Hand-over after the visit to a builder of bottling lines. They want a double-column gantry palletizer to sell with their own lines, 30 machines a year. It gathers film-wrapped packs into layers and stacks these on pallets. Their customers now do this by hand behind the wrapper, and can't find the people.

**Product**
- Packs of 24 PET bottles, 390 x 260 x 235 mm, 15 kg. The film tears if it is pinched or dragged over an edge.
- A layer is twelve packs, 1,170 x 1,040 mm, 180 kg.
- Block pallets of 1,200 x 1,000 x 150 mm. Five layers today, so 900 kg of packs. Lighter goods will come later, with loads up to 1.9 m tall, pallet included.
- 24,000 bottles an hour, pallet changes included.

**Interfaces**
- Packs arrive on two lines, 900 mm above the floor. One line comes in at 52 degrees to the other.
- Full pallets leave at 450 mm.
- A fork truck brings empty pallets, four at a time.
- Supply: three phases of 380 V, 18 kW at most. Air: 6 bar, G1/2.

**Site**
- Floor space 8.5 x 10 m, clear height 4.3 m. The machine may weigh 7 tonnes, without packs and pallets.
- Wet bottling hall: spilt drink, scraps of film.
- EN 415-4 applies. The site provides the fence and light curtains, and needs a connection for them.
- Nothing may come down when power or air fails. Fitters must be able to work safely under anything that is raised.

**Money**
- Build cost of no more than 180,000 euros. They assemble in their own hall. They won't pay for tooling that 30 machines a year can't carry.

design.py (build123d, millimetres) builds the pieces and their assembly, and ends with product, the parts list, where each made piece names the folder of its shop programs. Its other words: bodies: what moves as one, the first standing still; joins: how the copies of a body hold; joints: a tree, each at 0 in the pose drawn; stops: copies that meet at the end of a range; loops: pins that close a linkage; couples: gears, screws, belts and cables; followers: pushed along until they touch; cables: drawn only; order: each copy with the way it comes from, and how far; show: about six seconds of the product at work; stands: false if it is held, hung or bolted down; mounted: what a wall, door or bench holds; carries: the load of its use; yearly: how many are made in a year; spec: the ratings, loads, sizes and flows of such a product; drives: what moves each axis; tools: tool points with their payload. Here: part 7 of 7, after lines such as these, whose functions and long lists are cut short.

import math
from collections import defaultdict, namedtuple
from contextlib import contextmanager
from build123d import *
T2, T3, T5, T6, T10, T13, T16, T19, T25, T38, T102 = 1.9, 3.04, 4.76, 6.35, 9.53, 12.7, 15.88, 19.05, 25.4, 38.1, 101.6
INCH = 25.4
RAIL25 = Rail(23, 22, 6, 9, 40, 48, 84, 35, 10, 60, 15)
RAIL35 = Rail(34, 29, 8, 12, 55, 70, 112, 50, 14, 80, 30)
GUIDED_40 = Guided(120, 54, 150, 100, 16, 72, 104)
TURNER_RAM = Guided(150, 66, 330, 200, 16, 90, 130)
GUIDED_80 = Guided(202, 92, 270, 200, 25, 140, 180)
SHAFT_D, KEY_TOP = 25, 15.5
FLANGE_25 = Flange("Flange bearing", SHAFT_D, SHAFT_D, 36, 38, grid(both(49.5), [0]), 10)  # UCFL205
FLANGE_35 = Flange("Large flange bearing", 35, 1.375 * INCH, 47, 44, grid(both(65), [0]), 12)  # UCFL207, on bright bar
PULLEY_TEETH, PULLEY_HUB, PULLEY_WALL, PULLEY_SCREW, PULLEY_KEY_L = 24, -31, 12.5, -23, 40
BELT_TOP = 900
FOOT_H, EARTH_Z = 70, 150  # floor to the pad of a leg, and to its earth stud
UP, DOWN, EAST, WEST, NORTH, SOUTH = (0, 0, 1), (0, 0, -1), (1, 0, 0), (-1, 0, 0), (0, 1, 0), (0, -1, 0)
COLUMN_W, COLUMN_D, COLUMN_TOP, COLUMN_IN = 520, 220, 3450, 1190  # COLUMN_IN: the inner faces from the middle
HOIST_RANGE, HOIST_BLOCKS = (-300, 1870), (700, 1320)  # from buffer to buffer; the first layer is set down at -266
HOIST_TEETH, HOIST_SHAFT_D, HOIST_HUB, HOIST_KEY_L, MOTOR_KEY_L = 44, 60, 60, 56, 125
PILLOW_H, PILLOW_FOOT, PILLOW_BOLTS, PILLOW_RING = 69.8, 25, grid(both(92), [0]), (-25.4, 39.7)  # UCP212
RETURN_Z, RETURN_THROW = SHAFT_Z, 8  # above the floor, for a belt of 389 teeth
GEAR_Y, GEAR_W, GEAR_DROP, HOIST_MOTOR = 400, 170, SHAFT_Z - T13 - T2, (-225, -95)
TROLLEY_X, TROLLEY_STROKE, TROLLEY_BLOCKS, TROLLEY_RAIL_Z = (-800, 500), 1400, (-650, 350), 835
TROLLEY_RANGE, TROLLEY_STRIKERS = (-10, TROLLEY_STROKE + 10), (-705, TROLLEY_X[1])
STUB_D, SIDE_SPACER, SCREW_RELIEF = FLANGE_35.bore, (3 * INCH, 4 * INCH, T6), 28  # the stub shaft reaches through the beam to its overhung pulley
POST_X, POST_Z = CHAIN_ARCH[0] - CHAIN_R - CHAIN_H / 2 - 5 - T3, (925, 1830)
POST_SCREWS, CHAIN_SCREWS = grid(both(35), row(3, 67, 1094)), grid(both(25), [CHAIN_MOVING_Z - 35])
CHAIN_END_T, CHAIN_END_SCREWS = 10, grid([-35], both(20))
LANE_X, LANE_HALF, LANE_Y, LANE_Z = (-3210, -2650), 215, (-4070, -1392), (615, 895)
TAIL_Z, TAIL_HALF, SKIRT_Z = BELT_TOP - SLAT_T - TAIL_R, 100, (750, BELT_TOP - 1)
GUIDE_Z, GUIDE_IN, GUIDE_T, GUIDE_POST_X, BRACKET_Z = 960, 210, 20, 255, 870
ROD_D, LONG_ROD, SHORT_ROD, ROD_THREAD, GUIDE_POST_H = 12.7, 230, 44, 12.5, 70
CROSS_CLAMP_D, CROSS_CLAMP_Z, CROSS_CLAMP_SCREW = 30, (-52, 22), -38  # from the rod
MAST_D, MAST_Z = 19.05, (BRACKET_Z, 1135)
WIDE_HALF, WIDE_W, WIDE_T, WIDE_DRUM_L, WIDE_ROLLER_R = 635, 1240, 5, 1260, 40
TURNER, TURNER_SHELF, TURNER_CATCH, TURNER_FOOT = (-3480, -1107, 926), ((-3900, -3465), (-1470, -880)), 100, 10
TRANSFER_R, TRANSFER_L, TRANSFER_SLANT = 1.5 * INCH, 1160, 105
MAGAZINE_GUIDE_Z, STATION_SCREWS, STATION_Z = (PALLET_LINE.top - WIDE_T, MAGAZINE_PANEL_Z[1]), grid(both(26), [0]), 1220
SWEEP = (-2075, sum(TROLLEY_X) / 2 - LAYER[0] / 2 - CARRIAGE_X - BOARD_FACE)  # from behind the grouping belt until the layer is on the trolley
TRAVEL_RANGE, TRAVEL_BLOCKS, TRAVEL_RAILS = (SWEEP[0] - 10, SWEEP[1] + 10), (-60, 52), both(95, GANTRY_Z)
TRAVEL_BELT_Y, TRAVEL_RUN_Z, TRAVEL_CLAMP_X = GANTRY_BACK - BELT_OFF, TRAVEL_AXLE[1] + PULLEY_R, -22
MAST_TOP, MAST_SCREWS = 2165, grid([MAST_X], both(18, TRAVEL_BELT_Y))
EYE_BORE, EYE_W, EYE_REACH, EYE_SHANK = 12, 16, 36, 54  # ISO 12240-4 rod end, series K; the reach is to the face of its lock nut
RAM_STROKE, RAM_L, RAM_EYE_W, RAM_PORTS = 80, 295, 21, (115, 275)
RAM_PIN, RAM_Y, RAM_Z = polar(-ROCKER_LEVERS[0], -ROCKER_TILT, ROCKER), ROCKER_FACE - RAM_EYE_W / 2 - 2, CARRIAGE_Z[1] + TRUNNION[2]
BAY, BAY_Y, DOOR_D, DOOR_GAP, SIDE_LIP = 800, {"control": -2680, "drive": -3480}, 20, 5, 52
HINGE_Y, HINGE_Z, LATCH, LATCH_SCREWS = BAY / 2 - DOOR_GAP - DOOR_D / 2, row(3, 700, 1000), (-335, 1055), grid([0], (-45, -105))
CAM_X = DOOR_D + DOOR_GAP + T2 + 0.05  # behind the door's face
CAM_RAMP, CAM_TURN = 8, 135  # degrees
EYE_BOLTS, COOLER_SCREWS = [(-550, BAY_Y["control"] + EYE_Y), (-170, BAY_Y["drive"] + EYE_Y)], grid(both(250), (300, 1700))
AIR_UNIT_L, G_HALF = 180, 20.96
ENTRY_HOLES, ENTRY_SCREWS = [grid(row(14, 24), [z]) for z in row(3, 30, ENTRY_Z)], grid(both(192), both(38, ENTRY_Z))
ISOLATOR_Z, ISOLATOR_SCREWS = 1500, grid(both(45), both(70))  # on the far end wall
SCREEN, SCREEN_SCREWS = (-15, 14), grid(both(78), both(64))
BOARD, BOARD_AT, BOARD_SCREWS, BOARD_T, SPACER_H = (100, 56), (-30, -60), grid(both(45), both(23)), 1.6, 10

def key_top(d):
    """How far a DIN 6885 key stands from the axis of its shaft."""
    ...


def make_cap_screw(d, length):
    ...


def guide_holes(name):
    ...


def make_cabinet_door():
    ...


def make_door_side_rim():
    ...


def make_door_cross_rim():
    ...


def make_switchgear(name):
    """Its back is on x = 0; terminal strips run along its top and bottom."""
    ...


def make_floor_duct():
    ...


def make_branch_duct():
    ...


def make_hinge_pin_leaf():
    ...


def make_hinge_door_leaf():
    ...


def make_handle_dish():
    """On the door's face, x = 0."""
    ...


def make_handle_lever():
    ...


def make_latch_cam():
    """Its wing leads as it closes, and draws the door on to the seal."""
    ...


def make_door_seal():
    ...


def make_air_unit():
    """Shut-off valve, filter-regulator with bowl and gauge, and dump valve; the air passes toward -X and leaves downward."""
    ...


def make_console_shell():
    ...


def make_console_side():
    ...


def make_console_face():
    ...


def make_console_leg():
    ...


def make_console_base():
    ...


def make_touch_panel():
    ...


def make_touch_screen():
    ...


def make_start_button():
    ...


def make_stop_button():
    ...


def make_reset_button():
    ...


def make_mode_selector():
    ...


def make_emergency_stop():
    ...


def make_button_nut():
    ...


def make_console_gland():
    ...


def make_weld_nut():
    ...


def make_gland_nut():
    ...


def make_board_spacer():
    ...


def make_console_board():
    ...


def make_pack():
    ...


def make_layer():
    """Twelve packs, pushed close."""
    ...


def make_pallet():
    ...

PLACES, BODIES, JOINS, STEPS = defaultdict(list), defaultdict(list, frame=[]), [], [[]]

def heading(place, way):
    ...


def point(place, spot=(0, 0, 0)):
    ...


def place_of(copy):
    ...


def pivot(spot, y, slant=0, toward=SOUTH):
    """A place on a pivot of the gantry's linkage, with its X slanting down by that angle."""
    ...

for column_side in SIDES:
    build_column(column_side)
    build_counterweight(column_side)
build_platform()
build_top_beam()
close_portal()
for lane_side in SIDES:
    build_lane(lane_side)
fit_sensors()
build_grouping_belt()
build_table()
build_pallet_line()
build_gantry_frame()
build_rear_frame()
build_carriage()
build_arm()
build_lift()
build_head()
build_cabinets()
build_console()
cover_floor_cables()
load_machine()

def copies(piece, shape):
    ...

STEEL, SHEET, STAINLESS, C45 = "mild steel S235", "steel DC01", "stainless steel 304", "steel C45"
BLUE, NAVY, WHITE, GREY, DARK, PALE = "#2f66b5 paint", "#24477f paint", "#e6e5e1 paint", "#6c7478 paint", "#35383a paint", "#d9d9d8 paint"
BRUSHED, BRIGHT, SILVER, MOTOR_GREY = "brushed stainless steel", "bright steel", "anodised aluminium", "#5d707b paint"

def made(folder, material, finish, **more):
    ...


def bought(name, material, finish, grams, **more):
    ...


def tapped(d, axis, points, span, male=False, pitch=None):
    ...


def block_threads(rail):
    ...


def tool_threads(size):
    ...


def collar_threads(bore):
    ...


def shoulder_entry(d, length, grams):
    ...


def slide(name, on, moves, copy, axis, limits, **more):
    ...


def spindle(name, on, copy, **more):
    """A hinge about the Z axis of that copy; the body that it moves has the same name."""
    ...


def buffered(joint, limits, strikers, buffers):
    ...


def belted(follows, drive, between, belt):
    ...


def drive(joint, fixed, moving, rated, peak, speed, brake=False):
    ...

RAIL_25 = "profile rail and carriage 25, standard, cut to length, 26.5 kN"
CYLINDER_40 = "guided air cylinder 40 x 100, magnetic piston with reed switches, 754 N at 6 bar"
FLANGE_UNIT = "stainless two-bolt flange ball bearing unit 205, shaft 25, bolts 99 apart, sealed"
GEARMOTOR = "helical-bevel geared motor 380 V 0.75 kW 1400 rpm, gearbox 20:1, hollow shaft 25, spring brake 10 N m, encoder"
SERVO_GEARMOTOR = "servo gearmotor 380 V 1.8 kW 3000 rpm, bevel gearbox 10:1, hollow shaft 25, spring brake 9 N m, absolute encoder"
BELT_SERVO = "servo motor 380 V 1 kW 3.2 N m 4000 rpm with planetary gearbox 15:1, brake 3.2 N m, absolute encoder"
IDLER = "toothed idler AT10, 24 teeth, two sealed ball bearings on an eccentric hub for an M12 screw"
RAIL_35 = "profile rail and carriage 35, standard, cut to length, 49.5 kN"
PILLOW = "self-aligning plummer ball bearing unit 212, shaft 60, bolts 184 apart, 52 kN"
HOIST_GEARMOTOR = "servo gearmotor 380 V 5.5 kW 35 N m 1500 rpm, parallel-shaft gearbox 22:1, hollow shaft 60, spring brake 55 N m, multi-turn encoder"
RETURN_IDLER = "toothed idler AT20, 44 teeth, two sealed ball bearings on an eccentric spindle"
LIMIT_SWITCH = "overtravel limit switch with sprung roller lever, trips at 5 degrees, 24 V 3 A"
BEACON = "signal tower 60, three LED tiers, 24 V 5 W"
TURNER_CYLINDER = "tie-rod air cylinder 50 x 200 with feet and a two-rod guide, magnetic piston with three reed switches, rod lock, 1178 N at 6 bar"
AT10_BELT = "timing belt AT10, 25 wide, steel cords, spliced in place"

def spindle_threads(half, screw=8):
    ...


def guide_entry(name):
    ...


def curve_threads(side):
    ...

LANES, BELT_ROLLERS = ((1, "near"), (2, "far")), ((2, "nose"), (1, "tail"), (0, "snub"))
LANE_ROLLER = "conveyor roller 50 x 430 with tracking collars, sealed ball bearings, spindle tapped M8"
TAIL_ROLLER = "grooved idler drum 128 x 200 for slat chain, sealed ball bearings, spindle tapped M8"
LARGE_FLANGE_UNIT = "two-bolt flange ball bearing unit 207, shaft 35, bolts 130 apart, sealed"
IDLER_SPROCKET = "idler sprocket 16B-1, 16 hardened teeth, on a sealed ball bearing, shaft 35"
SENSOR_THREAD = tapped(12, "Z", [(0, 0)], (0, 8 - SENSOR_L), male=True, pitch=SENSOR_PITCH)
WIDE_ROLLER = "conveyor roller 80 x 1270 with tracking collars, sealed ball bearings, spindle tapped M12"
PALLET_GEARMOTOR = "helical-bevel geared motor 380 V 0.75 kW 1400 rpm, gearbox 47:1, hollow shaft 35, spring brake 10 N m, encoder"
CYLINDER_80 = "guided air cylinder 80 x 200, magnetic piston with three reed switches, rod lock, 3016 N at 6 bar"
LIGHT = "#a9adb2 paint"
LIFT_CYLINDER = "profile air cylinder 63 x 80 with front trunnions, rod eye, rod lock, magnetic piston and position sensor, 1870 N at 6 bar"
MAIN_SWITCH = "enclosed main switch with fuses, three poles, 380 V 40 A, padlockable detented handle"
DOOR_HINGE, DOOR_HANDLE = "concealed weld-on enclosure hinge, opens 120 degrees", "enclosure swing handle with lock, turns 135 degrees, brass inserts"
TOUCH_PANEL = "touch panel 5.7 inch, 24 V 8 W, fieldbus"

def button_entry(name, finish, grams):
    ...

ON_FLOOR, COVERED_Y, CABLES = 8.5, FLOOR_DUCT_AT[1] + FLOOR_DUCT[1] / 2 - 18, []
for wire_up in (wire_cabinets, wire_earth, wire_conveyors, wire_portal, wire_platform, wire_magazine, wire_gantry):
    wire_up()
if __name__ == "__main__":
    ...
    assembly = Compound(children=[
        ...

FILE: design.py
        *copies("Drive breaker row", make_switchgear("Drive breaker row")),  # Drive breaker row
        *copies("Braking resistor", make_switchgear("Braking resistor")),  # Braking resistor
        *copies("Cabinet door", make_cabinet_door()),  # Cabinet door

        *copies("Door side rim", make_door_side_rim()),  # Door side rim
        *copies("Door cross rim", make_door_cross_rim()),  # Door cross rim
        *copies("Hinge pin leaf", make_hinge_pin_leaf()),  # Hinge pin leaf
        *copies("Hinge door leaf", make_hinge_door_leaf()),  # Hinge door leaf
        *copies("Handle dish", make_handle_dish()),  # Handle dish
        *copies("Handle lever", make_handle_lever()),  # Handle lever
        *copies("Latch cam", make_latch_cam()),  # Latch cam
        *copies("Door seal", make_door_seal()),  # Door seal
        *copies("Air unit", make_air_unit()),  # Air unit
        *copies("Console base", make_console_base()),  # Console base
        *copies("Console leg", make_console_leg()),  # Console leg
        *copies("Console shell", make_console_shell()),  # Console shell
        *copies("Console side", make_console_side()),  # Console side
        *copies("Weld nut", make_weld_nut()),  # Weld nut
        *copies("Console gland", make_console_gland()),  # Console gland
        *copies("Gland nut", make_gland_nut()),  # Gland nut
        *copies("Board spacer", make_board_spacer()),  # Board spacer
        *copies("Console board", make_console_board()),  # Console board
        *copies("Cap screw M3x6", make_cap_screw(3, 6)),  # Cap screw M3x6
        *copies("Console face", make_console_face()),  # Console face
        *copies("Touch panel", make_touch_panel()),  # Touch panel
        *copies("Touch screen", make_touch_screen()),  # Touch screen
        *copies("Mode selector", make_mode_selector()),  # Mode selector
        *copies("Button nut", make_button_nut()),  # Button nut
        *copies("Start button", make_start_button()),  # Start button
        *copies("Stop button", make_stop_button()),  # Stop button
        *copies("Reset button", make_reset_button()),  # Reset button
        *copies("Emergency stop", make_emergency_stop()),  # Emergency stop
        *copies("Floor duct", make_floor_duct()),  # Floor duct
        *copies("Branch duct", make_branch_duct()),  # Branch duct
        *copies("Pack", make_pack()),  # Pack
        *copies("Pallet", make_pallet()),  # Pallet
        *copies("Layer", make_layer()),  # Layer
    ])

product = {
    "name": "Double-column gantry palletizer robot",
    "yearly": 30,
    "pieces": {
        "Column foot": made("column_foot", STEEL, BLUE),
        "Lower column shell": made("lower_column_shell", STEEL, BLUE),
        "Upper column shell": made("upper_column_shell", STEEL, BLUE),
        "Weight guide": made("weight_guide", STEEL, BLUE),
        "Foot gusset": made("foot_gusset", STEEL, BLUE),
        "Column tie": made("column_tie", STEEL, BLUE),
        "Column head": made("column_head", STEEL, BLUE),
        "Return pad": made("return_pad", STEEL, BLUE),
        "Rail pad": made("rail_pad", STEEL, DARK),
        "Hoist stop": made("hoist_stop", STEEL, BLUE),
        "Pin holder": made("pin_holder", STEEL, BLUE),
        "Earth stud": bought("weld stud M6 x 16 with ring lug, toothed washers and nut", "stainless steel", BRIGHT, 8),
        "Beacon bracket": made("beacon_bracket", STEEL, PALE),
        "Beacon shelf": made("beacon_shelf", STEEL, PALE),
        "Chain anchor": made("chain_anchor", STEEL, PALE),
        "Hoist rail": bought(RAIL_35, "bearing steel", "blackened steel", 20000),
        "Hoist block": bought(RAIL_35, "bearing steel", "ground steel", 1450, threads=block_threads(RAIL35)),
        "Cap screw M8x30": {"bought": "ISO4762 M8x30"},
        "Hoist buffer": bought("polyurethane crane buffer 60 x 50 with M10 stud, 150 J in 25", "rubber", "black rubber", 170, threads=tapped(10, "Z", [(0, 0)], (0, -12), male=True)),
        "Beam dowel": {"bought": "ISO2338 12x30"},
        "Return spindle": bought(RETURN_IDLER, "steel", BRIGHT, 4800, threads=tapped(20, "Z", [(-RETURN_THROW, 0)], (T6 - COLUMN_D / 2, -65))),
        "Return pulley": bought(RETURN_IDLER, "aluminium", SILVER, 7000),
        "Spindle washer": {"bought": "ISO7089 M20"},
        "Cap screw M20x50": {"bought": "ISO4762 M20x50"},
        "Anchor sleeve": bought("expansion sleeve 28 for concrete, M20", "steel", "zinc steel", 58, threads=tapped(20, "Z", [(0, 0)], (T25 - 1, 0))),
        "Anchor bolt": bought("anchor bolt M20, hexagon flange head", "steel", "zinc steel", 175, threads=tapped(20, "Z", [(0, 0)], (0, 1 - T25), male=True)),
        "Safety pin": bought("headed locking pin 28 x 217 with detent ball", "steel C45", "zinc steel", 1650),
        "Hoist chain end": bought("fixed end bracket for drag chain 110 x 50", "steel", "blackened steel", 240, threads=tapped(6, "Y", CHAIN_END_SCREWS, (0, CHAIN_END_T))),
        "Button screw M6x12": {"bought": "ISO7380 M6x12"},
        "Weight cheek": made("weight_cheek", STEEL, DARK),
        "Weight block": made("weight_block", STEEL, DARK),
        "Weight hanger": made("weight_hanger", STEEL, DARK),
        "Weight shoe": made("weight_shoe", "acetal (POM)", "white plastic"),
        "Shoe keeper": made("shoe_keeper", STEEL, "zinc steel"),
        "Cap screw M8x25": {"bought": "ISO4762 M8x25"},
        "Switch bar": made("switch_bar", STEEL, GREY),
        "Switch lug": made("switch_lug", STEEL, GREY),
        "Proximity switch": bought("inductive proximity switch M12 x 1, range 6, 24 V 0.3 W", "stainless steel", BRIGHT, 35, threads=SENSOR_THREAD),
        "Sensor nut": {"bought": "ISO4035 M12x1"},
        "Side beam": made("side_beam", STEEL, WHITE),
        "Platform cross tube": made("platform_cross_tube", STEEL, WHITE),
        "Platform end tube": made("platform_end_tube", STEEL, WHITE),
        "Side beam cap": made("side_beam_cap", STEEL, WHITE),
        "Carriage upright": made("carriage_upright", STEEL, WHITE),
        "Hoist plate": made("hoist_plate", STEEL, WHITE),
        "Belt anchor": made("belt_anchor", STEEL, WHITE),
        "Hoist striker": made("hoist_striker", STEEL, WHITE),
        "Bearing pad": made("bearing_pad", STEEL, WHITE),
        "Trolley seat": made("trolley_seat", STEEL, WHITE),
        "Stop lug": made("stop_lug", STEEL, GREY),
        "Idler pad": made("idler_pad", STEEL, WHITE),
        "Switch cam": made("switch_cam", STEEL, WHITE),
        "Platform yoke": made("platform_yoke", STEEL, WHITE),
        "Platform cross bar": made("platform_cross_bar", STEEL, NAVY),
        "Platform spine": made("platform_spine", STEEL, WHITE),
        "Long cylinder plate": made("long_cylinder_plate", STEEL, WHITE),
        "Platform stay": made("platform_stay", STEEL, WHITE),
        "Cylinder shelf": made("cylinder_shelf", STEEL, WHITE),
        "Chain bracket": made("chain_bracket", STEEL, NAVY),
        "Trolley rail": bought(RAIL_25, "bearing steel", "ground steel", 8100),
        "Rail block": bought(RAIL_25, "bearing steel", "ground steel", 510, threads=block_threads(RAIL25)),
        "Cap screw M6x20": {"bought": "ISO4762 M6x20"},
        "Buffer": bought("solid polyurethane buffer 40 x 40 with M8 stud, 65 J in 10", "rubber", "black rubber", 85, threads=tapped(8, "Z", [(0, 0)], (0, -9), male=True)),
        "Hoist shim": made("hoist_shim", STAINLESS, BRUSHED),
        "Trolley cheek": made("trolley_cheek", STAINLESS, BRUSHED),
        "Trolley rib": made("trolley_rib", STAINLESS, BRUSHED),
        "Trolley plate": made("trolley_plate", STAINLESS, BRUSHED),
        "Clamp base": made("clamp_base", STAINLESS, BRUSHED),
        "Trolley striker": made("trolley_striker", STAINLESS, BRUSHED),
        "Trolley shim": made("trolley_shim", STAINLESS, BRUSHED),
        "Cap screw M6x16": {"bought": "ISO4762 M6x16"},
        "Drive pulley": bought("timing pulley AT10, 24 teeth, 25 mm belt, bore 25, keyway", "aluminium", SILVER, 380, threads=tapped(6, "X", [(0, PULLEY_SCREW)], (25, KEY_TOP))),
        "Stub pulley": bought("timing pulley AT10, 24 teeth, 25 mm belt, bore 35, keyway", "aluminium", SILVER, 360, threads=tapped(6, "X", [(0, PULLEY_SCREW)], (STUB_D / 2 + PULLEY_WALL, key_top(STUB_D)))),
        "Trolley shaft": made("trolley_shaft", C45, "ground steel"),
        "Pulley key": bought("parallel key DIN 6885 A 8 x 7 x 40", "steel C45", BRIGHT, 17),
        "Set screw M6x6": {"bought": "ISO4026 M6x6"},
        "Flange bearing housing": bought(FLANGE_UNIT, "stainless steel", BRUSHED, 540),
        "Flange bearing inner ring": bought(FLANGE_UNIT, "bearing steel 100Cr6", BRIGHT, 90, threads=tapped(6, "X", [(0, FLANGE_25.height - 5)], (18, SHAFT_D / 2))),
        "Cap screw M10x25": {"bought": "ISO4762 M10x25"},
        "Idler spindle": bought(IDLER, "steel", BRIGHT, 520),
        "Idler pulley": bought(IDLER, "aluminium", SILVER, 330),
        "Cap screw M12x65": {"bought": "ISO4762 M12x65"},
        "Side plate": made("side_plate", STEEL, WHITE),
        "Side spacer": made("side_spacer", STEEL, WHITE),
        "Tapped lug": made("tapped_lug", STEEL, GREY),
        "Cap screw M8x65": {"bought": "ISO4762 M8x65"},
        "Cap screw M8x20": {"bought": "ISO4762 M8x20"},
        "Stub shaft": made("stub_shaft", C45, "ground steel"),
        "Side motor shaft": made("side_motor_shaft", C45, "ground steel"),
        "Drive belt": bought(AT10_BELT + ", 860 long", "rubber", "black rubber", 130, flexible=True),
        "Side cheek": made("side_cheek", STEEL, WHITE),
        "Gearmotor key": bought("parallel key DIN 6885 A 8 x 7 x 80", "steel C45", BRIGHT, 34),
        "Servo gearmotor case": bought(SERVO_GEARMOTOR, "cast iron", MOTOR_GREY, 19000),
        "Servo gearmotor hollow shaft": bought(SERVO_GEARMOTOR, "steel", BRIGHT, 1150, threads=collar_threads(SHAFT_D)),
        "Trolley belt": bought(AT10_BELT + ", 5200 long", "rubber", "black rubber", 810, flexible=True),
        "Belt clamp": made("belt_clamp", STAINLESS, BRUSHED),
        "Guided cylinder body": bought(CYLINDER_40, "aluminium", SILVER, 2100),
        "Guided cylinder rods": bought(CYLINDER_40, "chromed steel C45", "chrome", 1100, threads=tool_threads(GUIDED_40)),
        "Centring bar": made("centring_bar", STAINLESS, BRUSHED),
        "Button screw M8x16": {"bought": "ISO7380 M8x16"},
        "Bar pad": made("bar_pad", "rubber NBR", "black rubber"),
        "Lifter cylinder body": bought(CYLINDER_80, "aluminium", SILVER, 10500),
        "Lifter cylinder rods": bought(CYLINDER_80, "chromed steel C45", "chrome", 5000, threads=tool_threads(GUIDED_80)),
        "Cap screw M8x100": {"bought": "ISO4762 M8x100"},
        "Rear bar": made("rear_bar", STAINLESS, BRUSHED),
        "Barrel eye": bought("diffuse photoelectric sensor M12 x 1, range 450, 24 V 0.6 W", "stainless steel", BRIGHT, 35, threads=SENSOR_THREAD),
        "Valve manifold": bought("valve manifold, four 5/2 solenoid valves 24 V 1 W, push-in fittings 8, fieldbus node", "aluminium", SILVER, 750),
        "Cap screw M6x25": {"bought": "ISO4762 M6x25"},
        "Chain post": made("chain_post", STAINLESS, BRUSHED),
        "Button screw M6x20": {"bought": "ISO7380 M6x20"},
        "Nut M6": {"bought": "ISO4035 M6"},
        "Hoist drag chain": bought("drag chain 110 x 50, bend radius 215, with dividers and end brackets", "PA6", "black plastic", 4500, threads=tapped(6, "X", CHAIN_SCREWS, (POST_X + T3, POST_X + T3 + 16))),
        "Beam seat": made("beam_seat", STEEL, WHITE),
        "Bearing pedestal": made("bearing_pedestal", STEEL, WHITE),
        "Pedestal pad": made("pedestal_pad", STEEL, WHITE),
        "Lower chord": made("lower_chord", STEEL, WHITE),
        "Gearbox bearer": made("gearbox_bearer", STEEL, WHITE),
        "Beam end plate": made("beam_end_plate", STEEL, WHITE),
        "Upper chord": made("upper_chord", STEEL, WHITE),
        "Bearing shim": made("bearing_shim", STAINLESS, BRUSHED),
        "Hoist shaft": made("hoist_shaft", "alloy steel 42CrMo4", "ground steel"),
        "Hoist motor key": bought("parallel key DIN 6885 A 18 x 11 x 125", "steel C45", BRIGHT, 188),
        "Hoist gearmotor case": bought(HOIST_GEARMOTOR, "cast iron", "#b9c2c4 paint", 105000),
        "Hoist gearmotor hollow shaft": bought(HOIST_GEARMOTOR, "steel", BRIGHT, 4500, threads=tapped(10, "Y", [(0, -GEAR_W / 2 - 10)], (42.5, HOIST_SHAFT_D / 2))),
        "Set screw M10x10": {"bought": "ISO4026 M10x10"},
        "Pillow block housing": bought(PILLOW, "cast iron", "green paint", 4000),
        "Pillow block inner ring": bought(PILLOW, "bearing steel 100Cr6", BRIGHT, 700, threads=tapped(10, "X", [(0, PILLOW_RING[1] - 9)], (39, HOIST_SHAFT_D / 2))),
        "Hoist key": bought("parallel key DIN 6885 A 18 x 11 x 56", "steel C45", BRIGHT, 80),
        "Hoist pulley": bought("timing pulley AT20, 44 teeth, 50 mm belt, bore 60, keyway", "cast iron", "blackened steel", 17000),
        "Cap screw M16x45": {"bought": "ISO4762 M16x45"},
        "Cap screw M16x30": {"bought": "ISO4762 M16x30"},
        "Hoist belt": bought("timing belt AT20, 50 wide, steel cords, 7780 long", "rubber", "black rubber", 3800, flexible=True),
        "Weight clamp": made("weight_clamp", STEEL, "zinc steel"),
        "Cap screw M10x35": {"bought": "ISO4762 M10x35"},
        "Hoist clamp": made("hoist_clamp", STEEL, "zinc steel"),
        "Lower column cover": made("lower_column_cover", SHEET, BLUE),
        "Upper column cover": made("upper_column_cover", SHEET, BLUE),
        "Beam panel": made("beam_panel", SHEET, NAVY),
        "Hood bow": made("hood_bow", STEEL, WHITE),
        "Beam hood": made("beam_hood", SHEET, WHITE),
        "Button screw M5x8": {"bought": "ISO7380 M5x8"},
        "Limit switch": bought(LIMIT_SWITCH, "zinc", "light grey paint", 260),
        "Switch lever": bought(LIMIT_SWITCH, "aluminium", "light grey paint", 60),
        "Cap screw M5x45": {"bought": "ISO4762 M5x45"},
        "Supply duct": made("supply_duct", STEEL, GREY),
        "Hose eye": made("hose_eye", STEEL, GREY),
        "Supply post": made("supply_post", STEEL, GREY),
        "Post pad": made("post_pad", STEEL, DARK),
        "Machine foot": bought("levelling foot 160, M20 x 90, with lock nut and two fixing holes", "steel", "black paint", 3900, threads=tapped(20, "Z", [(0, 0)], (FOOT_H, FOOT_H + 50), male=True)),
        "Wiring duct": bought("slotted wiring duct 50 x 120", "PVC", "#3d8fd6 plastic", 1000),
        "Beacon base": bought(BEACON, "PC", "white plastic", 220, threads=tapped(16, "Z", [(0, 0)], (0, -12), male=True)),
        "Green lamp": bought(BEACON, "PC", "#19d9a0 plastic", 80),
        "Amber lamp": bought(BEACON, "PC", "#f08a12 plastic", 80),
        "Red lamp": bought(BEACON, "PC", "#dc1420 plastic", 80),
        "Lane side": made("lane_side", STAINLESS, BRUSHED),
        "Lane tie": made("lane_tie", STAINLESS, BRUSHED),
        "Lane leg": made("lane_leg", STAINLESS, BRUSHED),
        "Leg pad": made("leg_pad", STAINLESS, BRUSHED),
        "Long torque post": made("long_torque_post", STAINLESS, BRUSHED),
        "Belt bed": made("belt_bed", STAINLESS, BRUSHED),
        "Inlet dead plate": made("inlet_dead_plate", STAINLESS, BRUSHED),
        "Outlet dead plate": made("outlet_dead_plate", STAINLESS, BRUSHED),
        "Eye lug": made("eye_lug", STAINLESS, BRUSHED),
        "Chain bed": made("chain_bed", STAINLESS, BRUSHED),
        "Curved bed": made("curved_bed", STAINLESS, BRUSHED),
        "Inner skirt": made("inner_skirt", STAINLESS, BRUSHED),
        "Outer skirt": made("outer_skirt", STAINLESS, BRUSHED),
        "Return bed": made("return_bed", STAINLESS, BRUSHED),
        "Lane guard": made("lane_guard", STAINLESS, BRUSHED),
        "Skirt bracket": made("skirt_bracket", STAINLESS, BRUSHED),
        "Guide post": made("guide_post", STAINLESS, BRUSHED),
        "Tail tie": made("tail_tie", STAINLESS, BRUSHED),
        "Tail leg": made("tail_leg", STAINLESS, BRUSHED),
        "Post bracket": made("post_bracket", STAINLESS, BRUSHED),
        "Mast bracket": made("mast_bracket", STAINLESS, BRUSHED),
        "Sensor mast": made("sensor_mast", STAINLESS, BRUSHED),
        "Lane mast bracket": made("lane_mast_bracket", STAINLESS, BRUSHED),
        "Levelling foot": bought("levelling foot 100, M16 x 90, with lock nut and two fixing holes", "stainless steel", BRUSHED, 480, threads=tapped(16, "Z", [(0, 0)], (FOOT_H, FOOT_H + 45), male=True)),
        "Return shoe": made("return_shoe", STAINLESS, BRUSHED),
        "Lane shaft": made("lane_shaft", STAINLESS, "ground stainless steel"),
        "Lane drum": made("lane_drum", STAINLESS, BRUSHED),
        "Drum disc": made("drum_disc", STAINLESS, BRUSHED),
        "Slat sprocket": bought("sprocket for slat chain, 16 teeth, bore 25, keyway", "PA6", "black plastic", 900, threads=tapped(6, "X", [(0, 15)], (30, KEY_TOP))),
        "Lane roller spindle": bought(LANE_ROLLER, "stainless steel", BRIGHT, 750, threads=spindle_threads(LANE_HALF)),
        "Lane roller shell": bought(LANE_ROLLER, "stainless steel", BRIGHT, 1800),
        "Tail roller spindle": bought(TAIL_ROLLER, "stainless steel", BRIGHT, 340, threads=spindle_threads(TAIL_HALF)),
        "Tail roller shell": bought(TAIL_ROLLER, "PA6", "black plastic", 1300),
        "Gearmotor case": bought(GEARMOTOR, "cast iron", MOTOR_GREY, 23000),
        "Gearmotor hollow shaft": bought(GEARMOTOR, "steel", BRIGHT, 1150, threads=collar_threads(SHAFT_D)),
        "Head track": bought("PE-UHMW track 196 x 25 for tabbed slat chain, 596 long", "HDPE", "black plastic", 2300),
        "Corner track": bought("PE-UHMW corner track 196 x 25 for tabbed slat chain, radius 1070, 52 degrees", "HDPE", "black plastic", 3700),
        "Green belt": bought("high-grip conveyor belt 340 x 3, spliced in place", "rubber", "#4f9a80 rubber", 4900, flexible=True),
        "Curved slat chain": bought("side-flexing slat chain 190 wide with hold-down tabs, pitch 38.1", "acetal", "#a9bdf0 plastic", 6000),
        "Short roller guide": guide_entry("Short roller guide"),
        "Cross clamp": bought("round cross clamp for a post of 19 and a guide rod of 12.7", "stainless steel 304", "polished stainless steel", 290, threads=tapped(8, "Z", [(0, 0)], (CROSS_CLAMP_Z[1], ROD_D / 2)) + tapped(6, "X", [(0, CROSS_CLAMP_SCREW)], (CROSS_CLAMP_D / 2, MAST_D / 2))),
        "Long guide rod": made("long_guide_rod", STAINLESS, BRIGHT, threads=tapped(10, "Z", [(0, 0)], (-ROD_THREAD, 0), male=True)),
        "Guide rail": made("guide_rail", STAINLESS, BRUSHED, threads=tapped(10, "X", guide_holes("Guide rail"), (GUIDE_T, GUIDE_T - 0.5 * INCH))),
        "Middle roller guide": guide_entry("Middle roller guide"),
        "Short guide rod": made("short_guide_rod", STAINLESS, BRIGHT, threads=tapped(10, "Z", [(0, 0)], (-ROD_THREAD, 0), male=True)),
        "Inner curved guide": made("inner_curved_guide", STAINLESS, BRUSHED, threads=curve_threads(-1)),
        "Outer curved guide": made("outer_curved_guide", STAINLESS, BRUSHED, threads=curve_threads(1)),
        "Straight bed": made("straight_bed", STAINLESS, BRUSHED),
        "Straight skirt": made("straight_skirt", STAINLESS, BRUSHED),
        "Tail track": bought("PE-UHMW track 196 x 25 for tabbed slat chain, 1636 long", "HDPE", "black plastic", 6300),
        "Straight slat chain": bought("slat chain 190 wide with hold-down tabs, pitch 38.1", "acetal", "#a9bdf0 plastic", 7800),
        "Long roller guide": guide_entry("Long roller guide"),
        "Photo eye": bought("diffuse photoelectric sensor with background suppression, 24 V 1 W, with rod clamp", "ABS", "#2f8fdc plastic", 220, threads=tapped(6, "X", [(0, 0)], (-18, -MAST_D / 2))),
        "Reflector": bought("prism reflector disc 84, with rod clamp", "acrylic", "#b9bcc4 plastic", 100, threads=tapped(6, "X", [(0, -100)], (-18, -MAST_D / 2))),
        "Beam switch": bought("retro-reflective photoelectric sensor M18, 24 V 1 W, with rod clamp", "stainless steel", BRUSHED, 260, threads=tapped(6, "X", [(0, 0)], (-18, -MAST_D / 2))),
        "Grouping side": made("grouping_side", STAINLESS, BRUSHED),
        "Wide tie": made("wide_tie", STAINLESS, BRUSHED),
        "Grouping leg": made("grouping_leg", STAINLESS, BRUSHED),
        "Jack lug": made("jack_lug", STAINLESS, BRUSHED),
        "Grouping bed": made("grouping_bed", STAINLESS, BRUSHED),
        "End stop": made("end_stop", STAINLESS, BRUSHED),
        "Shelf riser": made("shelf_riser", STAINLESS, BRUSHED),
        "Turner shelf": made("turner_shelf", STAINLESS, BRUSHED),
        "Wide drum shaft": made("wide_drum_shaft", STAINLESS, "ground stainless steel"),
        "Wide drum": made("wide_drum", STAINLESS, BRUSHED),
        "Wide roller spindle": bought(WIDE_ROLLER, "stainless steel", BRIGHT, 4850, threads=spindle_threads(WIDE_HALF, 12)),
        "Wide roller shell": bought(WIDE_ROLLER, "stainless steel", BRIGHT, 7000),
        "Take-up block": made("take_up_block", STAINLESS, BRUSHED),
        "Jack nut": {"bought": "ISO4032 M12"},
        "Jack screw": {"bought": "ISO4017 M12x120"},
        "Grouping belt": bought("low-friction conveyor belt 1240 x 5, spliced in place", "rubber", "#5a5f66 rubber", 29000, flexible=True),
        "Rear roller guide": guide_entry("Rear roller guide"),
        "Long cylinder body": bought(TURNER_CYLINDER, "aluminium", SILVER, 3300),
        "Long cylinder rods": bought(TURNER_CYLINDER, "chromed steel C45", "chrome", 1600, threads=tool_threads(TURNER_RAM)),
        "Turner paddle": made("turner_paddle", STAINLESS, BRUSHED),
        "Squaring rail": made("squaring_rail", STAINLESS, BRUSHED),
        "Turner post": made("turner_post", STAINLESS, BRUSHED),
        "Table top": made("table_top", STAINLESS, BRUSHED),
        "Table bearer": made("table_bearer", STAINLESS, BRUSHED),
        "Table leg": made("table_leg", STAINLESS, BRUSHED),
        "Table guide": made("table_guide", STAINLESS, BRUSHED),
        "Roller cheek": made("roller_cheek", STAINLESS, BRUSHED),
        "Transfer cheek": made("transfer_cheek", STAINLESS, BRUSHED),
        "Eye rod": made("eye_rod", STAINLESS, BRUSHED),
        "Short torque post": made("short_torque_post", STAINLESS, BRUSHED),
        "Roller shaft": made("roller_shaft", STAINLESS, "ground steel"),
        "Transfer roller": made("transfer_roller", STAINLESS, BRUSHED),
        "Roller disc": made("roller_disc", STAINLESS, BRUSHED),
        "Transfer shaft": made("transfer_shaft", C45, "ground steel"),
        "Pallet drive side": made("pallet_drive_side", STAINLESS, BRUSHED),
        "Pallet tail side": made("pallet_tail_side", STAINLESS, BRUSHED),
        "Pallet leg": made("pallet_leg", STAINLESS, BRUSHED),
        "Beam prop": made("beam_prop", STAINLESS, BRUSHED),
        "Chain skid": made("chain_skid", STAINLESS, BRUSHED),
        "Chain beam": made("chain_beam", STAINLESS, BRUSHED),
        "Pallet guide": made("pallet_guide", STAINLESS, BRUSHED),
        "Stop plate": made("stop_plate", STAINLESS, BRUSHED),
        "Magazine post": made("magazine_post", STAINLESS, WHITE),
        "Magazine end panel": made("magazine_end_panel", STAINLESS, BLUE),
        "Magazine rail": made("magazine_rail", STAINLESS, BLUE),
        "Magazine side panel": made("magazine_side_panel", STAINLESS, BLUE),
        "Front magazine guide": made("front_magazine_guide", STAINLESS, WHITE),
        "Rear magazine guide": made("rear_magazine_guide", STAINLESS, WHITE),
        "Lifter plate": made("lifter_plate", STAINLESS, BRUSHED),
        "Chain guide": bought("PE-UHMW guide 66 x 16 for roller chain 16B-1, 2732 long, slotted holes", "HDPE", "green plastic", 2000),
        "Pallet shaft": made("pallet_shaft", C45, BRIGHT),
        "Sprocket key": bought("parallel key DIN 6885 A 10 x 8 x 40", "steel C45", BRIGHT, 24),
        "Pallet sprocket": bought("sprocket 16B-1, 16 hardened teeth, bore 35, keyway", "steel C45", "blackened steel", 1900, threads=tapped(6, "X", [(0, 20)], (30, key_top(FLANGE_35.bore)))),
        "Large flange bearing housing": bought(LARGE_FLANGE_UNIT, "cast iron", MOTOR_GREY, 950),
        "Large flange bearing inner ring": bought(LARGE_FLANGE_UNIT, "bearing steel 100Cr6", BRIGHT, 240, threads=tapped(6, "X", [(0, FLANGE_35.height - 5)], (FLANGE_35.ring / 2, FLANGE_35.bore / 2))),
        "Cap screw M12x30": {"bought": "ISO4762 M12x30"},
        "Pallet gearmotor key": bought("parallel key DIN 6885 A 10 x 8 x 80", "steel C45", BRIGHT, 49),
        "Pallet gearmotor case": bought(PALLET_GEARMOTOR, "cast iron", MOTOR_GREY, 23000),
        "Pallet gearmotor hollow shaft": bought(PALLET_GEARMOTOR, "steel", BRIGHT, 1450, threads=collar_threads(FLANGE_35.bore)),
        "Tail axle": made("tail_axle", STAINLESS, BRIGHT),
        "Idler sprocket inner ring": bought(IDLER_SPROCKET, "bearing steel 100Cr6", BRIGHT, 240, threads=tapped(6, "X", [(0, 20)], (FLANGE_35.ring / 2, FLANGE_35.bore / 2))),
        "Idler sprocket": bought(IDLER_SPROCKET, "steel C45", "blackened steel", 1800),
        "Pallet chain": bought("roller chain 16B-1 with straight plates, 464 links, 60 kN", "steel", "blackened steel", 34000),
        "Fork shelf": made("fork_shelf", STEEL, "zinc steel"),
        "Pallet fork": made("pallet_fork", STEEL, "zinc steel"),
        "Pallet stop": made("pallet_stop", STAINLESS, BRUSHED),
        "Stop station": bought("emergency stop station, latching mushroom button with two break contacts, 24 V 3 A", "PC", "yellow plastic", 190, threads=tapped(5, "Z", STATION_SCREWS, (0, 12))),
        "Button screw M5x12": {"bought": "ISO7380 M5x12"},
        "Gantry beam": made("gantry_beam", STEEL, GREY),
        "Gantry leg": made("gantry_leg", STEEL, GREY),
        "Stand rail": made("stand_rail", STEEL, GREY),
        "Corner leg": made("corner_leg", STEEL, GREY),
        "Post cap": made("post_cap", STEEL, GREY),
        "Stand brace": made("stand_brace", STEEL, GREY),
        "Stand cross rail": made("stand_cross_rail", STEEL, GREY),
        "Gantry gusset": made("gantry_gusset", STEEL, GREY),
        "Beam nose": made("beam_nose", STEEL, GREY),
        "Travel motor plate": made("travel_motor_plate", STEEL, GREY),
        "Tray bracket": made("tray_bracket", STEEL, GREY),
        "Chain tray": made("chain_tray", STEEL, DARK),
        "Valve bracket": made("valve_bracket", STEEL, GREY),
        "Travel seat": made("travel_seat", STEEL, GREY),
        "Travel rail": bought(RAIL_25, "bearing steel", "ground steel", 9400),
        "Rear girder": made("rear_girder", STEEL, WHITE),
        "Rear tube": made("rear_tube", STEEL, WHITE),
        "Rear post": made("rear_post", STEEL, WHITE),
        "Rear gusset": made("rear_gusset", STEEL, WHITE),
        "Rear tie": made("rear_tie", STEEL, WHITE),
        "Tie flange": made("tie_flange", STEEL, WHITE),
        "Arch beam": made("arch_beam", STEEL, WHITE),
        "Belt servo case": bought(BELT_SERVO, "aluminium", SILVER, 6200),
        "Belt servo shaft": bought(BELT_SERVO, "steel", BRIGHT, 390),
        "Travel belt": bought(AT10_BELT + ", 6040 long", "rubber", "black rubber", 940, flexible=True),
        "Pulley cover": made("pulley_cover", STEEL, GREY),
        "Carriage plate": made("carriage_plate", STEEL, DARK),
        "Carriage barrel": made("carriage_barrel", STEEL, DARK),
        "Carriage cheek": made("carriage_cheek", STEEL, DARK),
        "Carriage wall": made("carriage_wall", STEEL, DARK),
        "Ram shelf": made("ram_shelf", STEEL, DARK),
        "Carriage clamp arm": made("carriage_clamp_arm", STEEL, DARK),
        "Chain mast": made("chain_mast", STEEL, DARK),
        "Tapped belt clamp": made("tapped_belt_clamp", STAINLESS, BRUSHED),
        "Gantry chain run": bought("drag chain 80 x 36, bend radius 110: 46 links and fixed end bracket", "PA6", "black plastic", 1100),
        "Gantry drag chain": bought("drag chain 80 x 36, bend radius 110, with dividers and end brackets", "PA6", "black plastic", 520, threads=tapped(6, "Z", [(x, y - TRAVEL_BELT_Y) for x, y in MAST_SCREWS], (MAST_TOP - T6, MAST_TOP - T6 - 16))),
        "Pivot tube": made("pivot_tube", STEEL, LIGHT),
        "Lifting bar": made("lifting_bar", STEEL, LIGHT),
        "Arm bar": made("arm_bar", STEEL, LIGHT),
        "Tube plug": made("tube_plug", STEEL, LIGHT),
        "Pivot bush": bought("flanged bush ISO 2795 20 x 24 x 12, oil-filled sintered bronze", "bronze", "bronze", 14),
        "Pivot spindle": made("pivot_spindle", C45, "ground steel"),
        "Rocker flange": made("rocker_flange", STEEL, LIGHT),
        "Rocker post": made("rocker_post", STEEL, LIGHT),
        "Rocker": made("rocker", STEEL, "zinc steel"),
        "Shoulder screw 20x30": shoulder_entry(20, 30, 180),
        "Lift cylinder body": bought(LIFT_CYLINDER, "aluminium", SILVER, 3600),
        "Lift cylinder rod": bought(LIFT_CYLINDER, "chromed steel C45", "chrome", 1100),
        "Trunnion block": bought("trunnion support for ISO 15552 cylinders of bore 63, with a bronze bush 20", "steel", "zinc steel", 300),
        "Shoulder screw 16x25": shoulder_entry(16, 25, 90),
        "Drop link": made("drop_link", STAINLESS, BRUSHED),
        "Rod end": bought("rod end ISO 12240-4 series K, bore 12, male M12, maintenance-free, with lock nut, 17 kN", "steel", "zinc steel", 100, threads=tapped(EYE_BORE, "X", [(0, 0)], (EYE_REACH, EYE_SHANK), male=True)),
        "Shoulder screw 12x16": shoulder_entry(12, 16, 40),
        "Push board": made("push_board", STEEL, DARK),
        "Board cap": made("board_cap", STEEL, DARK),
        "Board hanger": made("board_hanger", STEEL, DARK),
        "Strut pad": made("strut_pad", STEEL, DARK),
        "Head frame": made("head_frame", STEEL, LIGHT),
        "Head strut": made("head_strut", STEEL, LIGHT),
        "Pivot hub": made("pivot_hub", STEEL, "zinc steel"),
        "Tie rod": made("tie_rod", STAINLESS, BRUSHED),
        "Plinth rail": made("plinth_rail", STEEL, PALE),
        "Plinth end": made("plinth_end", STEEL, PALE),
        "Floor lug": made("floor_lug", STEEL, PALE),
        "Cabinet deck": made("cabinet_deck", SHEET, PALE),
        "Cabinet partition": made("cabinet_partition", SHEET, PALE),
        "Cabinet end": made("cabinet_end", SHEET, PALE),
        "Cabinet filler": made("cabinet_filler", SHEET, PALE),
        "Cabinet back": made("cabinet_back", SHEET, PALE),
        "Control plate": made("control_plate", STEEL, PALE),
        "Drive plate": made("drive_plate", STEEL, PALE),
        "Roof bar": made("roof_bar", STEEL, PALE),
        "Cabinet sill": made("cabinet_sill", SHEET, PALE),
        "Lifting eye": bought("lifting eye M12, DIN 580", "steel", "zinc steel", 170, threads=tapped(12, "Z", [(0, 0)], (0, -20), male=True)),
        "Cooling unit": bought("enclosure heat exchanger with two fans, 24 V 150 W", "steel", "#d4d3d2 paint", 38000, threads=tapped(8, "Y", COOLER_SCREWS, (0, -16))),
        "Cable entry": bought("cable gland plate, 42 rubber grommets with strain relief", "PA6", "black plastic", 600, threads=tapped(5, "Y", ENTRY_SCREWS, (0, 14))),
        "Isolator": bought(MAIN_SWITCH, "PA6", "light grey plastic", 1300, threads=tapped(5, "Z", ISOLATOR_SCREWS, (0, 12))),
        "Isolator handle": bought(MAIN_SWITCH, "PA6", "#cc1f1f plastic", 45),
        "Breaker row": bought("distribution block 380 V 63 A, with circuit breakers of 4 A for the control supplies", "PA6", "white plastic", 2200),
        "Contactor": bought("safety contactor 380 V 40 A, coil 24 V 5 W", "PA6", "dark grey plastic", 900),
        "Safety relay": bought("two-channel safety relay with manual reset and delayed contacts, 24 V 3 W", "PA6", "yellow plastic", 350),
        "Power supply": bought("power supply 380 V to 24 V 20 A, eight outputs with electronic fuses of 2 to 10 A", "aluminium", SILVER, 1500),
        "Controller": bought("programmable controller with motion bus, 48 inputs and 32 outputs, 24 V 30 W", "PC", "dark grey plastic", 3000),
        "Terminal row": bought("row of spring terminals with earth bar", "PA6", "light grey plastic", 1100),
        "Hoist drive": bought("servo amplifier 380 V 7.5 kW, 18 A, 45 A peak, safe torque off, safely limited speed, brake output", "aluminium", "dark grey plastic", 5500),
        "Servo drive": bought("servo amplifier 380 V 2 kW, 6 A, 17 A peak, safe torque off, brake output", "aluminium", "dark grey plastic", 2000),
        "Inverter": bought("frequency inverter 380 V 0.75 kW, 2.3 A, 4.2 A peak, safe torque off, brake output", "PC", "light grey plastic", 1100),
        "Drive breaker row": bought("twelve three-pole circuit breakers on a 63 A busbar, 380 V: one 25 A, four 10 A, seven 6 A", "PA6", "white plastic", 3900),
        "Braking resistor": bought("braking resistor 40 ohm 1 kW in a guard, with thermostat", "aluminium", SILVER, 3200),
        "Cabinet door": made("cabinet_door", SHEET, PALE),
        "Door side rim": made("door_side_rim", STEEL, PALE),
        "Door cross rim": made("door_cross_rim", STEEL, PALE),
        "Hinge pin leaf": bought(DOOR_HINGE, "mild steel", "zinc steel", 42),
        "Hinge door leaf": bought(DOOR_HINGE, "mild steel", "zinc steel", 52),
        "Handle dish": bought(DOOR_HANDLE, "PA6-GF30", "black plastic", 58, threads=tapped(5, "X", LATCH_SCREWS, (0, -8))),
        "Handle lever": bought(DOOR_HANDLE, "zinc", "black paint", 170, threads=tapped(5, "X", [(0, 0)], (CAM_X + T3, CAM_X - 9))),
        "Latch cam": made("latch_cam", STAINLESS, BRUSHED),
        "Door seal": bought("foamed-in-place polyurethane gasket 12 x 6.7", "foam", "black rubber", 90),
        "Air unit": bought("air service unit G1/2: shut-off valve, filter-regulator, gauge, dump valve 24 V 2 W, pressure switch", "aluminium", "#dfe3e6 paint", 1700, threads=tapped(G_HALF, "X", [(0, 0)], (AIR_UNIT_L, AIR_UNIT_L - 14), pitch=1.814)),
        "Console base": made("console_base", STAINLESS, BRUSHED),
        "Console leg": made("console_leg", STAINLESS, BRUSHED),
        "Console shell": made("console_shell", STAINLESS, BRUSHED),
        "Console side": made("console_side", STAINLESS, BRUSHED),
        "Weld nut": bought("hexagon weld nut M5, DIN 929", "stainless steel", BRIGHT, 2, threads=tapped(5, "Z", [(0, 0)], (0, -4))),
        "Console gland": bought("screwed gland M16 x 1.5 for a 10 mm cable", "PA6", "black plastic", 7, threads=tapped(16, "Z", [(0, 0)], (0, -8), male=True, pitch=1.5)),
        "Gland nut": bought("gland lock nut M16 x 1.5", "PA6", "black plastic", 1, threads=tapped(16, "Z", [(0, 0)], (0, 5), pitch=1.5)),
        "Board spacer": bought("hexagon spacer M3 x 10, male and female", "brass", "brass", 2, threads=tapped(3, "Z", [(0, 0)], (0, -3), male=True) + tapped(3, "Z", [(0, 0)], (SPACER_H, SPACER_H - 7))),
        "Console board": made("console_board", "FR4", "green plastic"),
        "Cap screw M3x6": {"bought": "ISO4762 M3x6"},
        "Console face": made("console_face", STAINLESS, BRUSHED),
        "Touch panel": bought(TOUCH_PANEL, "ABS", "#d8d6d0 plastic", 650, threads=tapped(5, "Z", SCREEN_SCREWS, (0, 7))),
        "Touch screen": bought(TOUCH_PANEL, "glass", "#8f8fc8 plastic", 36),
        "Mode selector": button_entry("selector switch", "black plastic", 30),
        "Button nut": bought("panel nut M22 x 1", "PA6", "black plastic", 2, threads=tapped(22, "Z", [(0, 0)], (-T2, -T2 - 6), pitch=1)),
        "Start button": button_entry("lit start button", "#12d6a4 plastic", 30),
        "Stop button": button_entry("stop button", "#b4121c plastic", 30),
        "Reset button": button_entry("reset button", "#d8481c plastic", 30),
        "Emergency stop": button_entry("latching mushroom stop button with two break contacts", "#cc1f1f plastic", 50),
        "Floor duct": made("floor_duct", STAINLESS, BRUSHED),
        "Branch duct": made("branch_duct", STAINLESS, BRUSHED),
        "Pack": bought("film-wrapped pack of 24 PET bottles, 600 mL", "PET", "#2456b8 plastic", 15000, prop=True),
        "Pallet": bought("block pallet 1200 x 1000", "pine", "pine", 25000, prop=True),
        "Layer": bought("layer of twelve film-wrapped packs", "PET", "#2456b8 plastic", 180000, prop=True),
    },
    "bodies": dict(BODIES),
    "joins": JOINS,
    "order": STEPS[0],
    "joints": [
        slide("hoist", "frame", "platform", "Hoist block-1", UP, HOIST_RANGE),
        spindle("hoist shaft", "frame", "Hoist shaft-1"),
        spindle("near return", "frame", "Return pulley-1"),
        spindle("far return", "frame", "Return pulley-2"),
        slide("near counterweight", "frame", "near counterweight", "Weight hanger-1", DOWN, HOIST_RANGE),
        slide("far counterweight", "frame", "far counterweight", "Weight hanger-2", DOWN, HOIST_RANGE),
        spindle("lower switch", "frame", "Switch lever-1", range=[-40, 0]),
        spindle("upper switch", "frame", "Switch lever-2", range=[0, 40]),
        slide("trolley", "platform", "trolley", "Rail block-1", EAST, TROLLEY_RANGE),
        spindle("trolley shaft", "platform", "Trolley shaft-1"),
        spindle("stub shaft", "platform", "Stub pulley-1"),
        spindle("side motor shaft", "platform", "Drive pulley-3"),
        spindle("trolley idler", "platform", "Idler pulley-1"),
        slide("near bar", "platform", "near bar", "Guided cylinder rods-1", NORTH, (0, GUIDED_40.stroke)),
        slide("far bar", "platform", "far bar", "Guided cylinder rods-2", SOUTH, (0, GUIDED_40.stroke)),
        slide("front bar", "platform", "front bar", "Guided cylinder rods-3", WEST, (0, GUIDED_40.stroke)),
        slide("rear bar", "platform", "rear bar", "Lifter cylinder rods-1", heading(place_of("Rear bar-1"), EAST), (0, GUIDED_80.stroke)),
        *[spindle(f"{lane} sprocket", "frame", f"Lane shaft-{2 * k}") for k, lane in LANES],
        *[spindle(f"{lane} pacing drum", "frame", f"Lane drum-{k}") for k, lane in LANES],
        *[spindle(f"{lane} chain roller", "frame", f"Tail roller shell-{k}") for k, lane in LANES],
        *[spindle(f"{lane} {part} roller", "frame", f"Lane roller shell-{3 * k - n}") for k, lane in LANES for n, part in BELT_ROLLERS],
        spindle("grouping drum", "frame", "Wide drum-1"),
        spindle("grouping roller", "frame", "Wide roller shell-1"),
        spindle("pallet shaft", "frame", "Pallet shaft-1"),
        spindle("left chain idler", "frame", "Idler sprocket-1"),
        spindle("right chain idler", "frame", "Idler sprocket-2"),
        slide("pallet stop", "frame", "pallet stop", "Guided cylinder rods-6", UP, (0, GUIDED_40.stroke)),
        slide("pack turner", "frame", "pack turner", "Long cylinder rods-1", EAST, (0, TURNER_RAM.stroke)),
        spindle("transfer shaft", "frame", "Transfer shaft-1"),
        spindle("transfer roller", "frame", "Roller shaft-1"),
        slide("left lifter", "frame", "left lifter", "Lifter cylinder rods-2", UP, (0, GUIDED_80.stroke)),
        slide("right lifter", "frame", "right lifter", "Lifter cylinder rods-3", UP, (0, GUIDED_80.stroke)),
        slide("left fork", "left lifter", "left fork", "Guided cylinder rods-4", EAST, (0, GUIDED_40.stroke)),
        slide("right fork", "right lifter", "right fork", "Guided cylinder rods-5", WEST, (0, GUIDED_40.stroke)),
        slide("travel", "frame", "carriage", "Carriage clamp arm-1", EAST, TRAVEL_RANGE, after={"lift": RAM_STROKE}),  # the head goes back raised
        spindle("travel pulley", "frame", "Drive pulley-6"),
        spindle("travel idler", "frame", "Idler pulley-2"),

        {**spindle("lift cylinder", "carriage", "Lift cylinder body-1"), "axis": SOUTH},
        slide("lift", "lift cylinder", "lift rod", "Lift cylinder rod-1", DOWN, (0, RAM_STROKE)),
        spindle("rocker", "carriage", "Rocker-1"),
        spindle("drop link", "rocker", "Rod end-1"),
        spindle("arm", "carriage", "Pivot tube-1"),
        spindle("head", "arm", "Pivot tube-2"),
        spindle("tie rod", "carriage", "Rod end-3"),
        *[spindle(f"{bay} door", "frame", f"Hinge door leaf-{3 * k}", range=[-120, 0], after={f"{bay} latch": CAM_TURN}, holds_by="hand") for k, bay in enumerate(reversed(BAY_Y), 1)],
        *[{**spindle(f"{bay} latch", f"{bay} door", f"Handle lever-{k}", range=[0, CAM_TURN], holds_by=[f"Handle dish-{k}", f"Handle lever-{k}"]), "axis": EAST} for k, bay in enumerate(reversed(BAY_Y), 1)],
        spindle("main switch", "frame", "Isolator handle-1", range=[0, 90], holds_by=["Isolator-1", "Isolator handle-1"]),
        slide("layer", "trolley", "layer", "Layer-2", EAST, (0, SWEEP[1] + TROLLEY_STROKE), loose=True),
    ],
    "loops": [
        {"between": ["lift rod", "rocker"], "at": point(pivot(RAM_PIN, RAM_Y)), "axis": SOUTH},
        {"between": ["drop link", "arm"], "at": point(place_of("Rod end-2")), "axis": SOUTH},
        {"between": ["tie rod", "head"], "at": point(place_of("Rod end-4")), "axis": SOUTH},
    ],
    "stops": [
        *buffered("hoist", HOIST_RANGE, ("Hoist striker-1", "Platform yoke-2"), ("Hoist buffer-1", "Hoist buffer-3")),
        *buffered("trolley", TROLLEY_RANGE, ("Trolley striker-1", "Trolley striker-2"), ("Buffer-1", "Buffer-2")),
        *buffered("travel", TRAVEL_RANGE, ("Tapped lug-4", "Tapped lug-5"), ("Buffer-5", "Buffer-6")),
    ],
    "couples": [
        belted("hoist shaft", "hoist", ("Hoist pulley-1", "Hoist clamp-1"), "Hoist belt-1"),
        belted("near return", "hoist shaft", ("Return pulley-1", "Hoist pulley-1"), "Hoist belt-1"),
        belted("far return", "hoist shaft", ("Return pulley-2", "Hoist pulley-2"), "Hoist belt-2"),
        belted("near counterweight", "near return", ("Weight clamp-1", "Return pulley-1"), "Hoist belt-1"),
        belted("far counterweight", "far return", ("Weight clamp-3", "Return pulley-2"), "Hoist belt-2"),
        belted("stub shaft", "trolley", ("Stub pulley-1", "Belt clamp-1"), "Trolley belt-1"),
        belted("side motor shaft", "stub shaft", ("Drive pulley-3", "Stub pulley-2"), "Drive belt-1"),
        belted("trolley shaft", "stub shaft", ("Drive pulley-1", "Stub pulley-1"), "Trolley belt-1"),
        belted("trolley idler", "trolley shaft", ("Idler pulley-1", "Drive pulley-2"), "Trolley belt-2"),
        *[belted(f"{lane} {part} roller", f"{lane} pacing drum", (f"Lane roller shell-{3 * k - n}", f"Lane drum-{k}"), f"Green belt-{k}") for k, lane in LANES for n, part in BELT_ROLLERS],
        belted("far chain roller", "far sprocket", ("Tail roller shell-2", "Slat sprocket-2"), "Straight slat chain-1"),
        belted("grouping roller", "grouping drum", ("Wide roller shell-1", "Wide drum-1"), "Grouping belt-1"),
        *[belted(f"{half} chain idler", "pallet shaft", (f"Idler sprocket-{k}", f"Pallet sprocket-{k}"), f"Pallet chain-{k}") for k, half in enumerate(("left", "right"), 1)],
        belted("transfer roller", "transfer shaft", ("Drive pulley-4", "Drive pulley-5"), "Drive belt-2"),
        belted("travel pulley", "travel", ("Drive pulley-6", "Tapped belt clamp-1"), "Travel belt-1"),
        belted("travel idler", "travel pulley", ("Idler pulley-2", "Drive pulley-6"), "Travel belt-1"),
    ],
    "followers": [
        {"joint": "lower switch", "between": ["Switch lever-1", "Switch cam-1"], "toward": 1},
        {"joint": "upper switch", "between": ["Switch lever-2", "Switch cam-1"], "toward": -1},
    ],
    "drives": [
        drive("hoist", "Hoist gearmotor case-1", "Hoist gearmotor hollow shaft-1", 5200, 13000, 950, brake=True),  # 35 N m x 22 x 0.95 on a radius of 140
        drive("trolley", "Servo gearmotor case-1", "Servo gearmotor hollow shaft-1", 1400, 3000, 1200, brake=True),
        *[drive(bar, f"Guided cylinder body-{k}", f"Guided cylinder rods-{k}", 530, 750, 200) for k, bar in enumerate(("near bar", "far bar", "front bar"), 1)],
        drive("rear bar", "Lifter cylinder body-1", "Lifter cylinder rods-1", 1900, 2700, 300, brake=True),
        *[drive(f"{lane} {shaft}", f"Gearmotor case-{2 * k - n}", f"Gearmotor hollow shaft-{2 * k - n}", 95, 170, 420, brake=True) for k, lane in LANES for n, shaft in enumerate(("pacing drum", "sprocket"))],
        drive("grouping drum", "Gearmotor case-5", "Gearmotor hollow shaft-5", 95, 170, 420, brake=True),
        drive("pallet shaft", "Pallet gearmotor case-1", "Pallet gearmotor hollow shaft-1", 225, 400, 178, brake=True),  # five layers, pallets and chains drag with 163 N m
        drive("pallet stop", "Guided cylinder body-6", "Guided cylinder rods-6", 530, 750, 200),
        drive("pack turner", "Long cylinder body-1", "Long cylinder rods-1", 820, 1170, 400),
        drive("transfer shaft", "Gearmotor case-6", "Gearmotor hollow shaft-6", 54, 70, 730, brake=True),  # run at 87 Hz in field weakening: 485 mm/s
        *[drive(f"{half} lifter", f"Lifter cylinder body-{k + 1}", f"Lifter cylinder rods-{k + 1}", 2100, 3000, 100, brake=True) for k, half in enumerate(("left", "right"), 1)],
        *[drive(f"{half} fork", f"Guided cylinder body-{k}", f"Guided cylinder rods-{k}", 530, 750, 200) for k, half in enumerate(("left", "right"), 4)],
        drive("travel", "Belt servo case-1", "Belt servo shaft-1", 1190, 2000, 1060, brake=True),  # 3.2 N m x 15 x 0.95 on a radius of 38.2; a layer drags with 710 N
        drive("lift", "Lift cylinder body-1", "Lift cylinder rod-1", 1310, 1870, 160, brake=True),
    ],
    "tools": [
        {"on": "Trolley plate-1", "at": [sum(TROLLEY_X) / 2, 0, BELT_TOP], "payload_kg": 180},
    ],
    "carries": [
        {"on": ["Trolley plate-1"], "newtons": 1800},
        {"on": ["Push board-1"], "newtons": 710, "way": WEST},
    ],
    "show": [
        {"move": {"travel": SWEEP[1], "layer": SWEEP[1], "transfer shaft": -round(math.degrees(SWEEP[1] / TRANSFER_R)), "near sprocket": 150, "far sprocket": -150, "pallet stop": 100, "left lifter": 150, "right lifter": 150}, "seconds": 1.4},
        {"move": {"travel": 300, "lift": RAM_STROKE, "near pacing drum": 200, "far pacing drum": -200, "pack turner": TURNER_CATCH, "left fork": 100, "right fork": 100}, "seconds": 0.6},
        {"move": {"travel": -1000, "hoist": 1100, "trolley": 700, "pack turner": TURNER_RAM.stroke, "grouping drum": 400}, "seconds": 1.3},
        {"move": {"travel": SWEEP[0], "hoist": 200, "trolley": TROLLEY_STROKE, "pack turner": 0}, "seconds": 1.1},
        {"move": {"lift": 0, "hoist": -31, "left fork": 0, "right fork": 0}, "seconds": 0.6},
        {"move": {"travel": -1865, "near bar": 100, "far bar": 100, "front bar": 100, "rear bar": 200}, "seconds": 0.7},
        {"move": {"trolley": 0, "layer": SWEEP[1] + TROLLEY_STROKE, "left lifter": 0, "right lifter": 0}, "seconds": 1.5},
        {"move": {"near bar": 0, "far bar": 0, "front bar": 0, "rear bar": 0, "pallet stop": 0}, "seconds": 0.7},
    ],
    # Screws and set screws go in with medium-strength thread lock
    "stands": False,
    # Feet, plinth, console base and floor ducts are screwed to the floor through their holes; only the columns' anchors are drawn
    "mounted": [name for name in BODIES["frame"] if name.startswith(("Column foot", "Anchor sleeve", "Levelling foot", "Machine foot", "Plinth rail", "Floor lug", "Console base", "Floor duct", "Branch duct"))],
    # Supply: 3 x 380 V, 50 Hz, 18 kW (27 A), by a 5 x 6 mm2 cable to the isolator; the earth bar is bonded to a stud on each mounting plate and door,
    #   on the portal, the gantry, the table and each conveyor. The console carries 24 V only.
    #   380 V drive rail, fused at 40 A in the isolator, through two contactors in series to a breaker for each drive (hoist 25 A, servos 10 A, inverters 6 A):
    #     hoist drive (45 A peak) -> hoist motor and brake by the orange cable, encoder by the green one; its braking resistor
    #     servo drives 1 and 2 (17 A peak) -> travel and trolley motors; one hybrid cable each carries power, brake and encoder
    #     inverters 1 to 7 (4.2 A peak) -> four lane motors, grouping belt, pallet conveyor and transfer roller; brake and encoder cores in the same cable
    #   24 V rail, 20 A, from the power supply through its electronic fuses (10 A for drives and fans, 2 A for each field circuit) and the terminal row:
    #     controller, safety relay and contactor coils (2 A); brake outputs of the drives (7 A); heat exchanger's fans (6.3 A)
    #     three leads run from drive to drive: the controller's motion bus, the relay's safe torque off, and 24 V
    #     beacon and dump valve (controller outputs); pressure switch, seven light sensors on the lanes, the gap eye at the platform's edge (controller inputs)
    #     three pallet eyes and the layer eye -> inputs of the nearest valve manifold. No layer is stripped without a pallet, and no pallet moves while the exit is taken
    #     fieldbus cables with 24 V -> five valve manifolds, which also read the cylinders' reed switches (1.5 A); these switches' leads are left off
    #     console cable -> console board -> touch panel, selector, three buttons and the start button's lamp (0.5 A)
    #   Stop circuit: the two channels of the mushroom buttons on console, cabinet and magazine lie in series at the safety relay. The drives brake, then the relay
    #     takes their torque off, drops both contactors, lets the spring brakes and rod locks fall in and dumps the air. It needs the reset button.
    #     The overtravel switches, and the fence and light curtains that the site puts round the machine, lie in the same circuit.
    #     The slow-down switches select the hoist drive's safely limited speed. Rod locks hold head, rear bar and magazine. The hoist waits until the head is back over the table.
    #   Air: 6 bar at the G1/2 inlet of the air unit, 10 mm mains to the manifolds, 8 mm tubes to the cylinders, 4 mm to the rod locks.
    "cables": CABLES,
    "spec": {"grams": 6300000, "volts": 380, "watts": 18000, "mates": [["Air unit-1", "G1/2"]]},
}
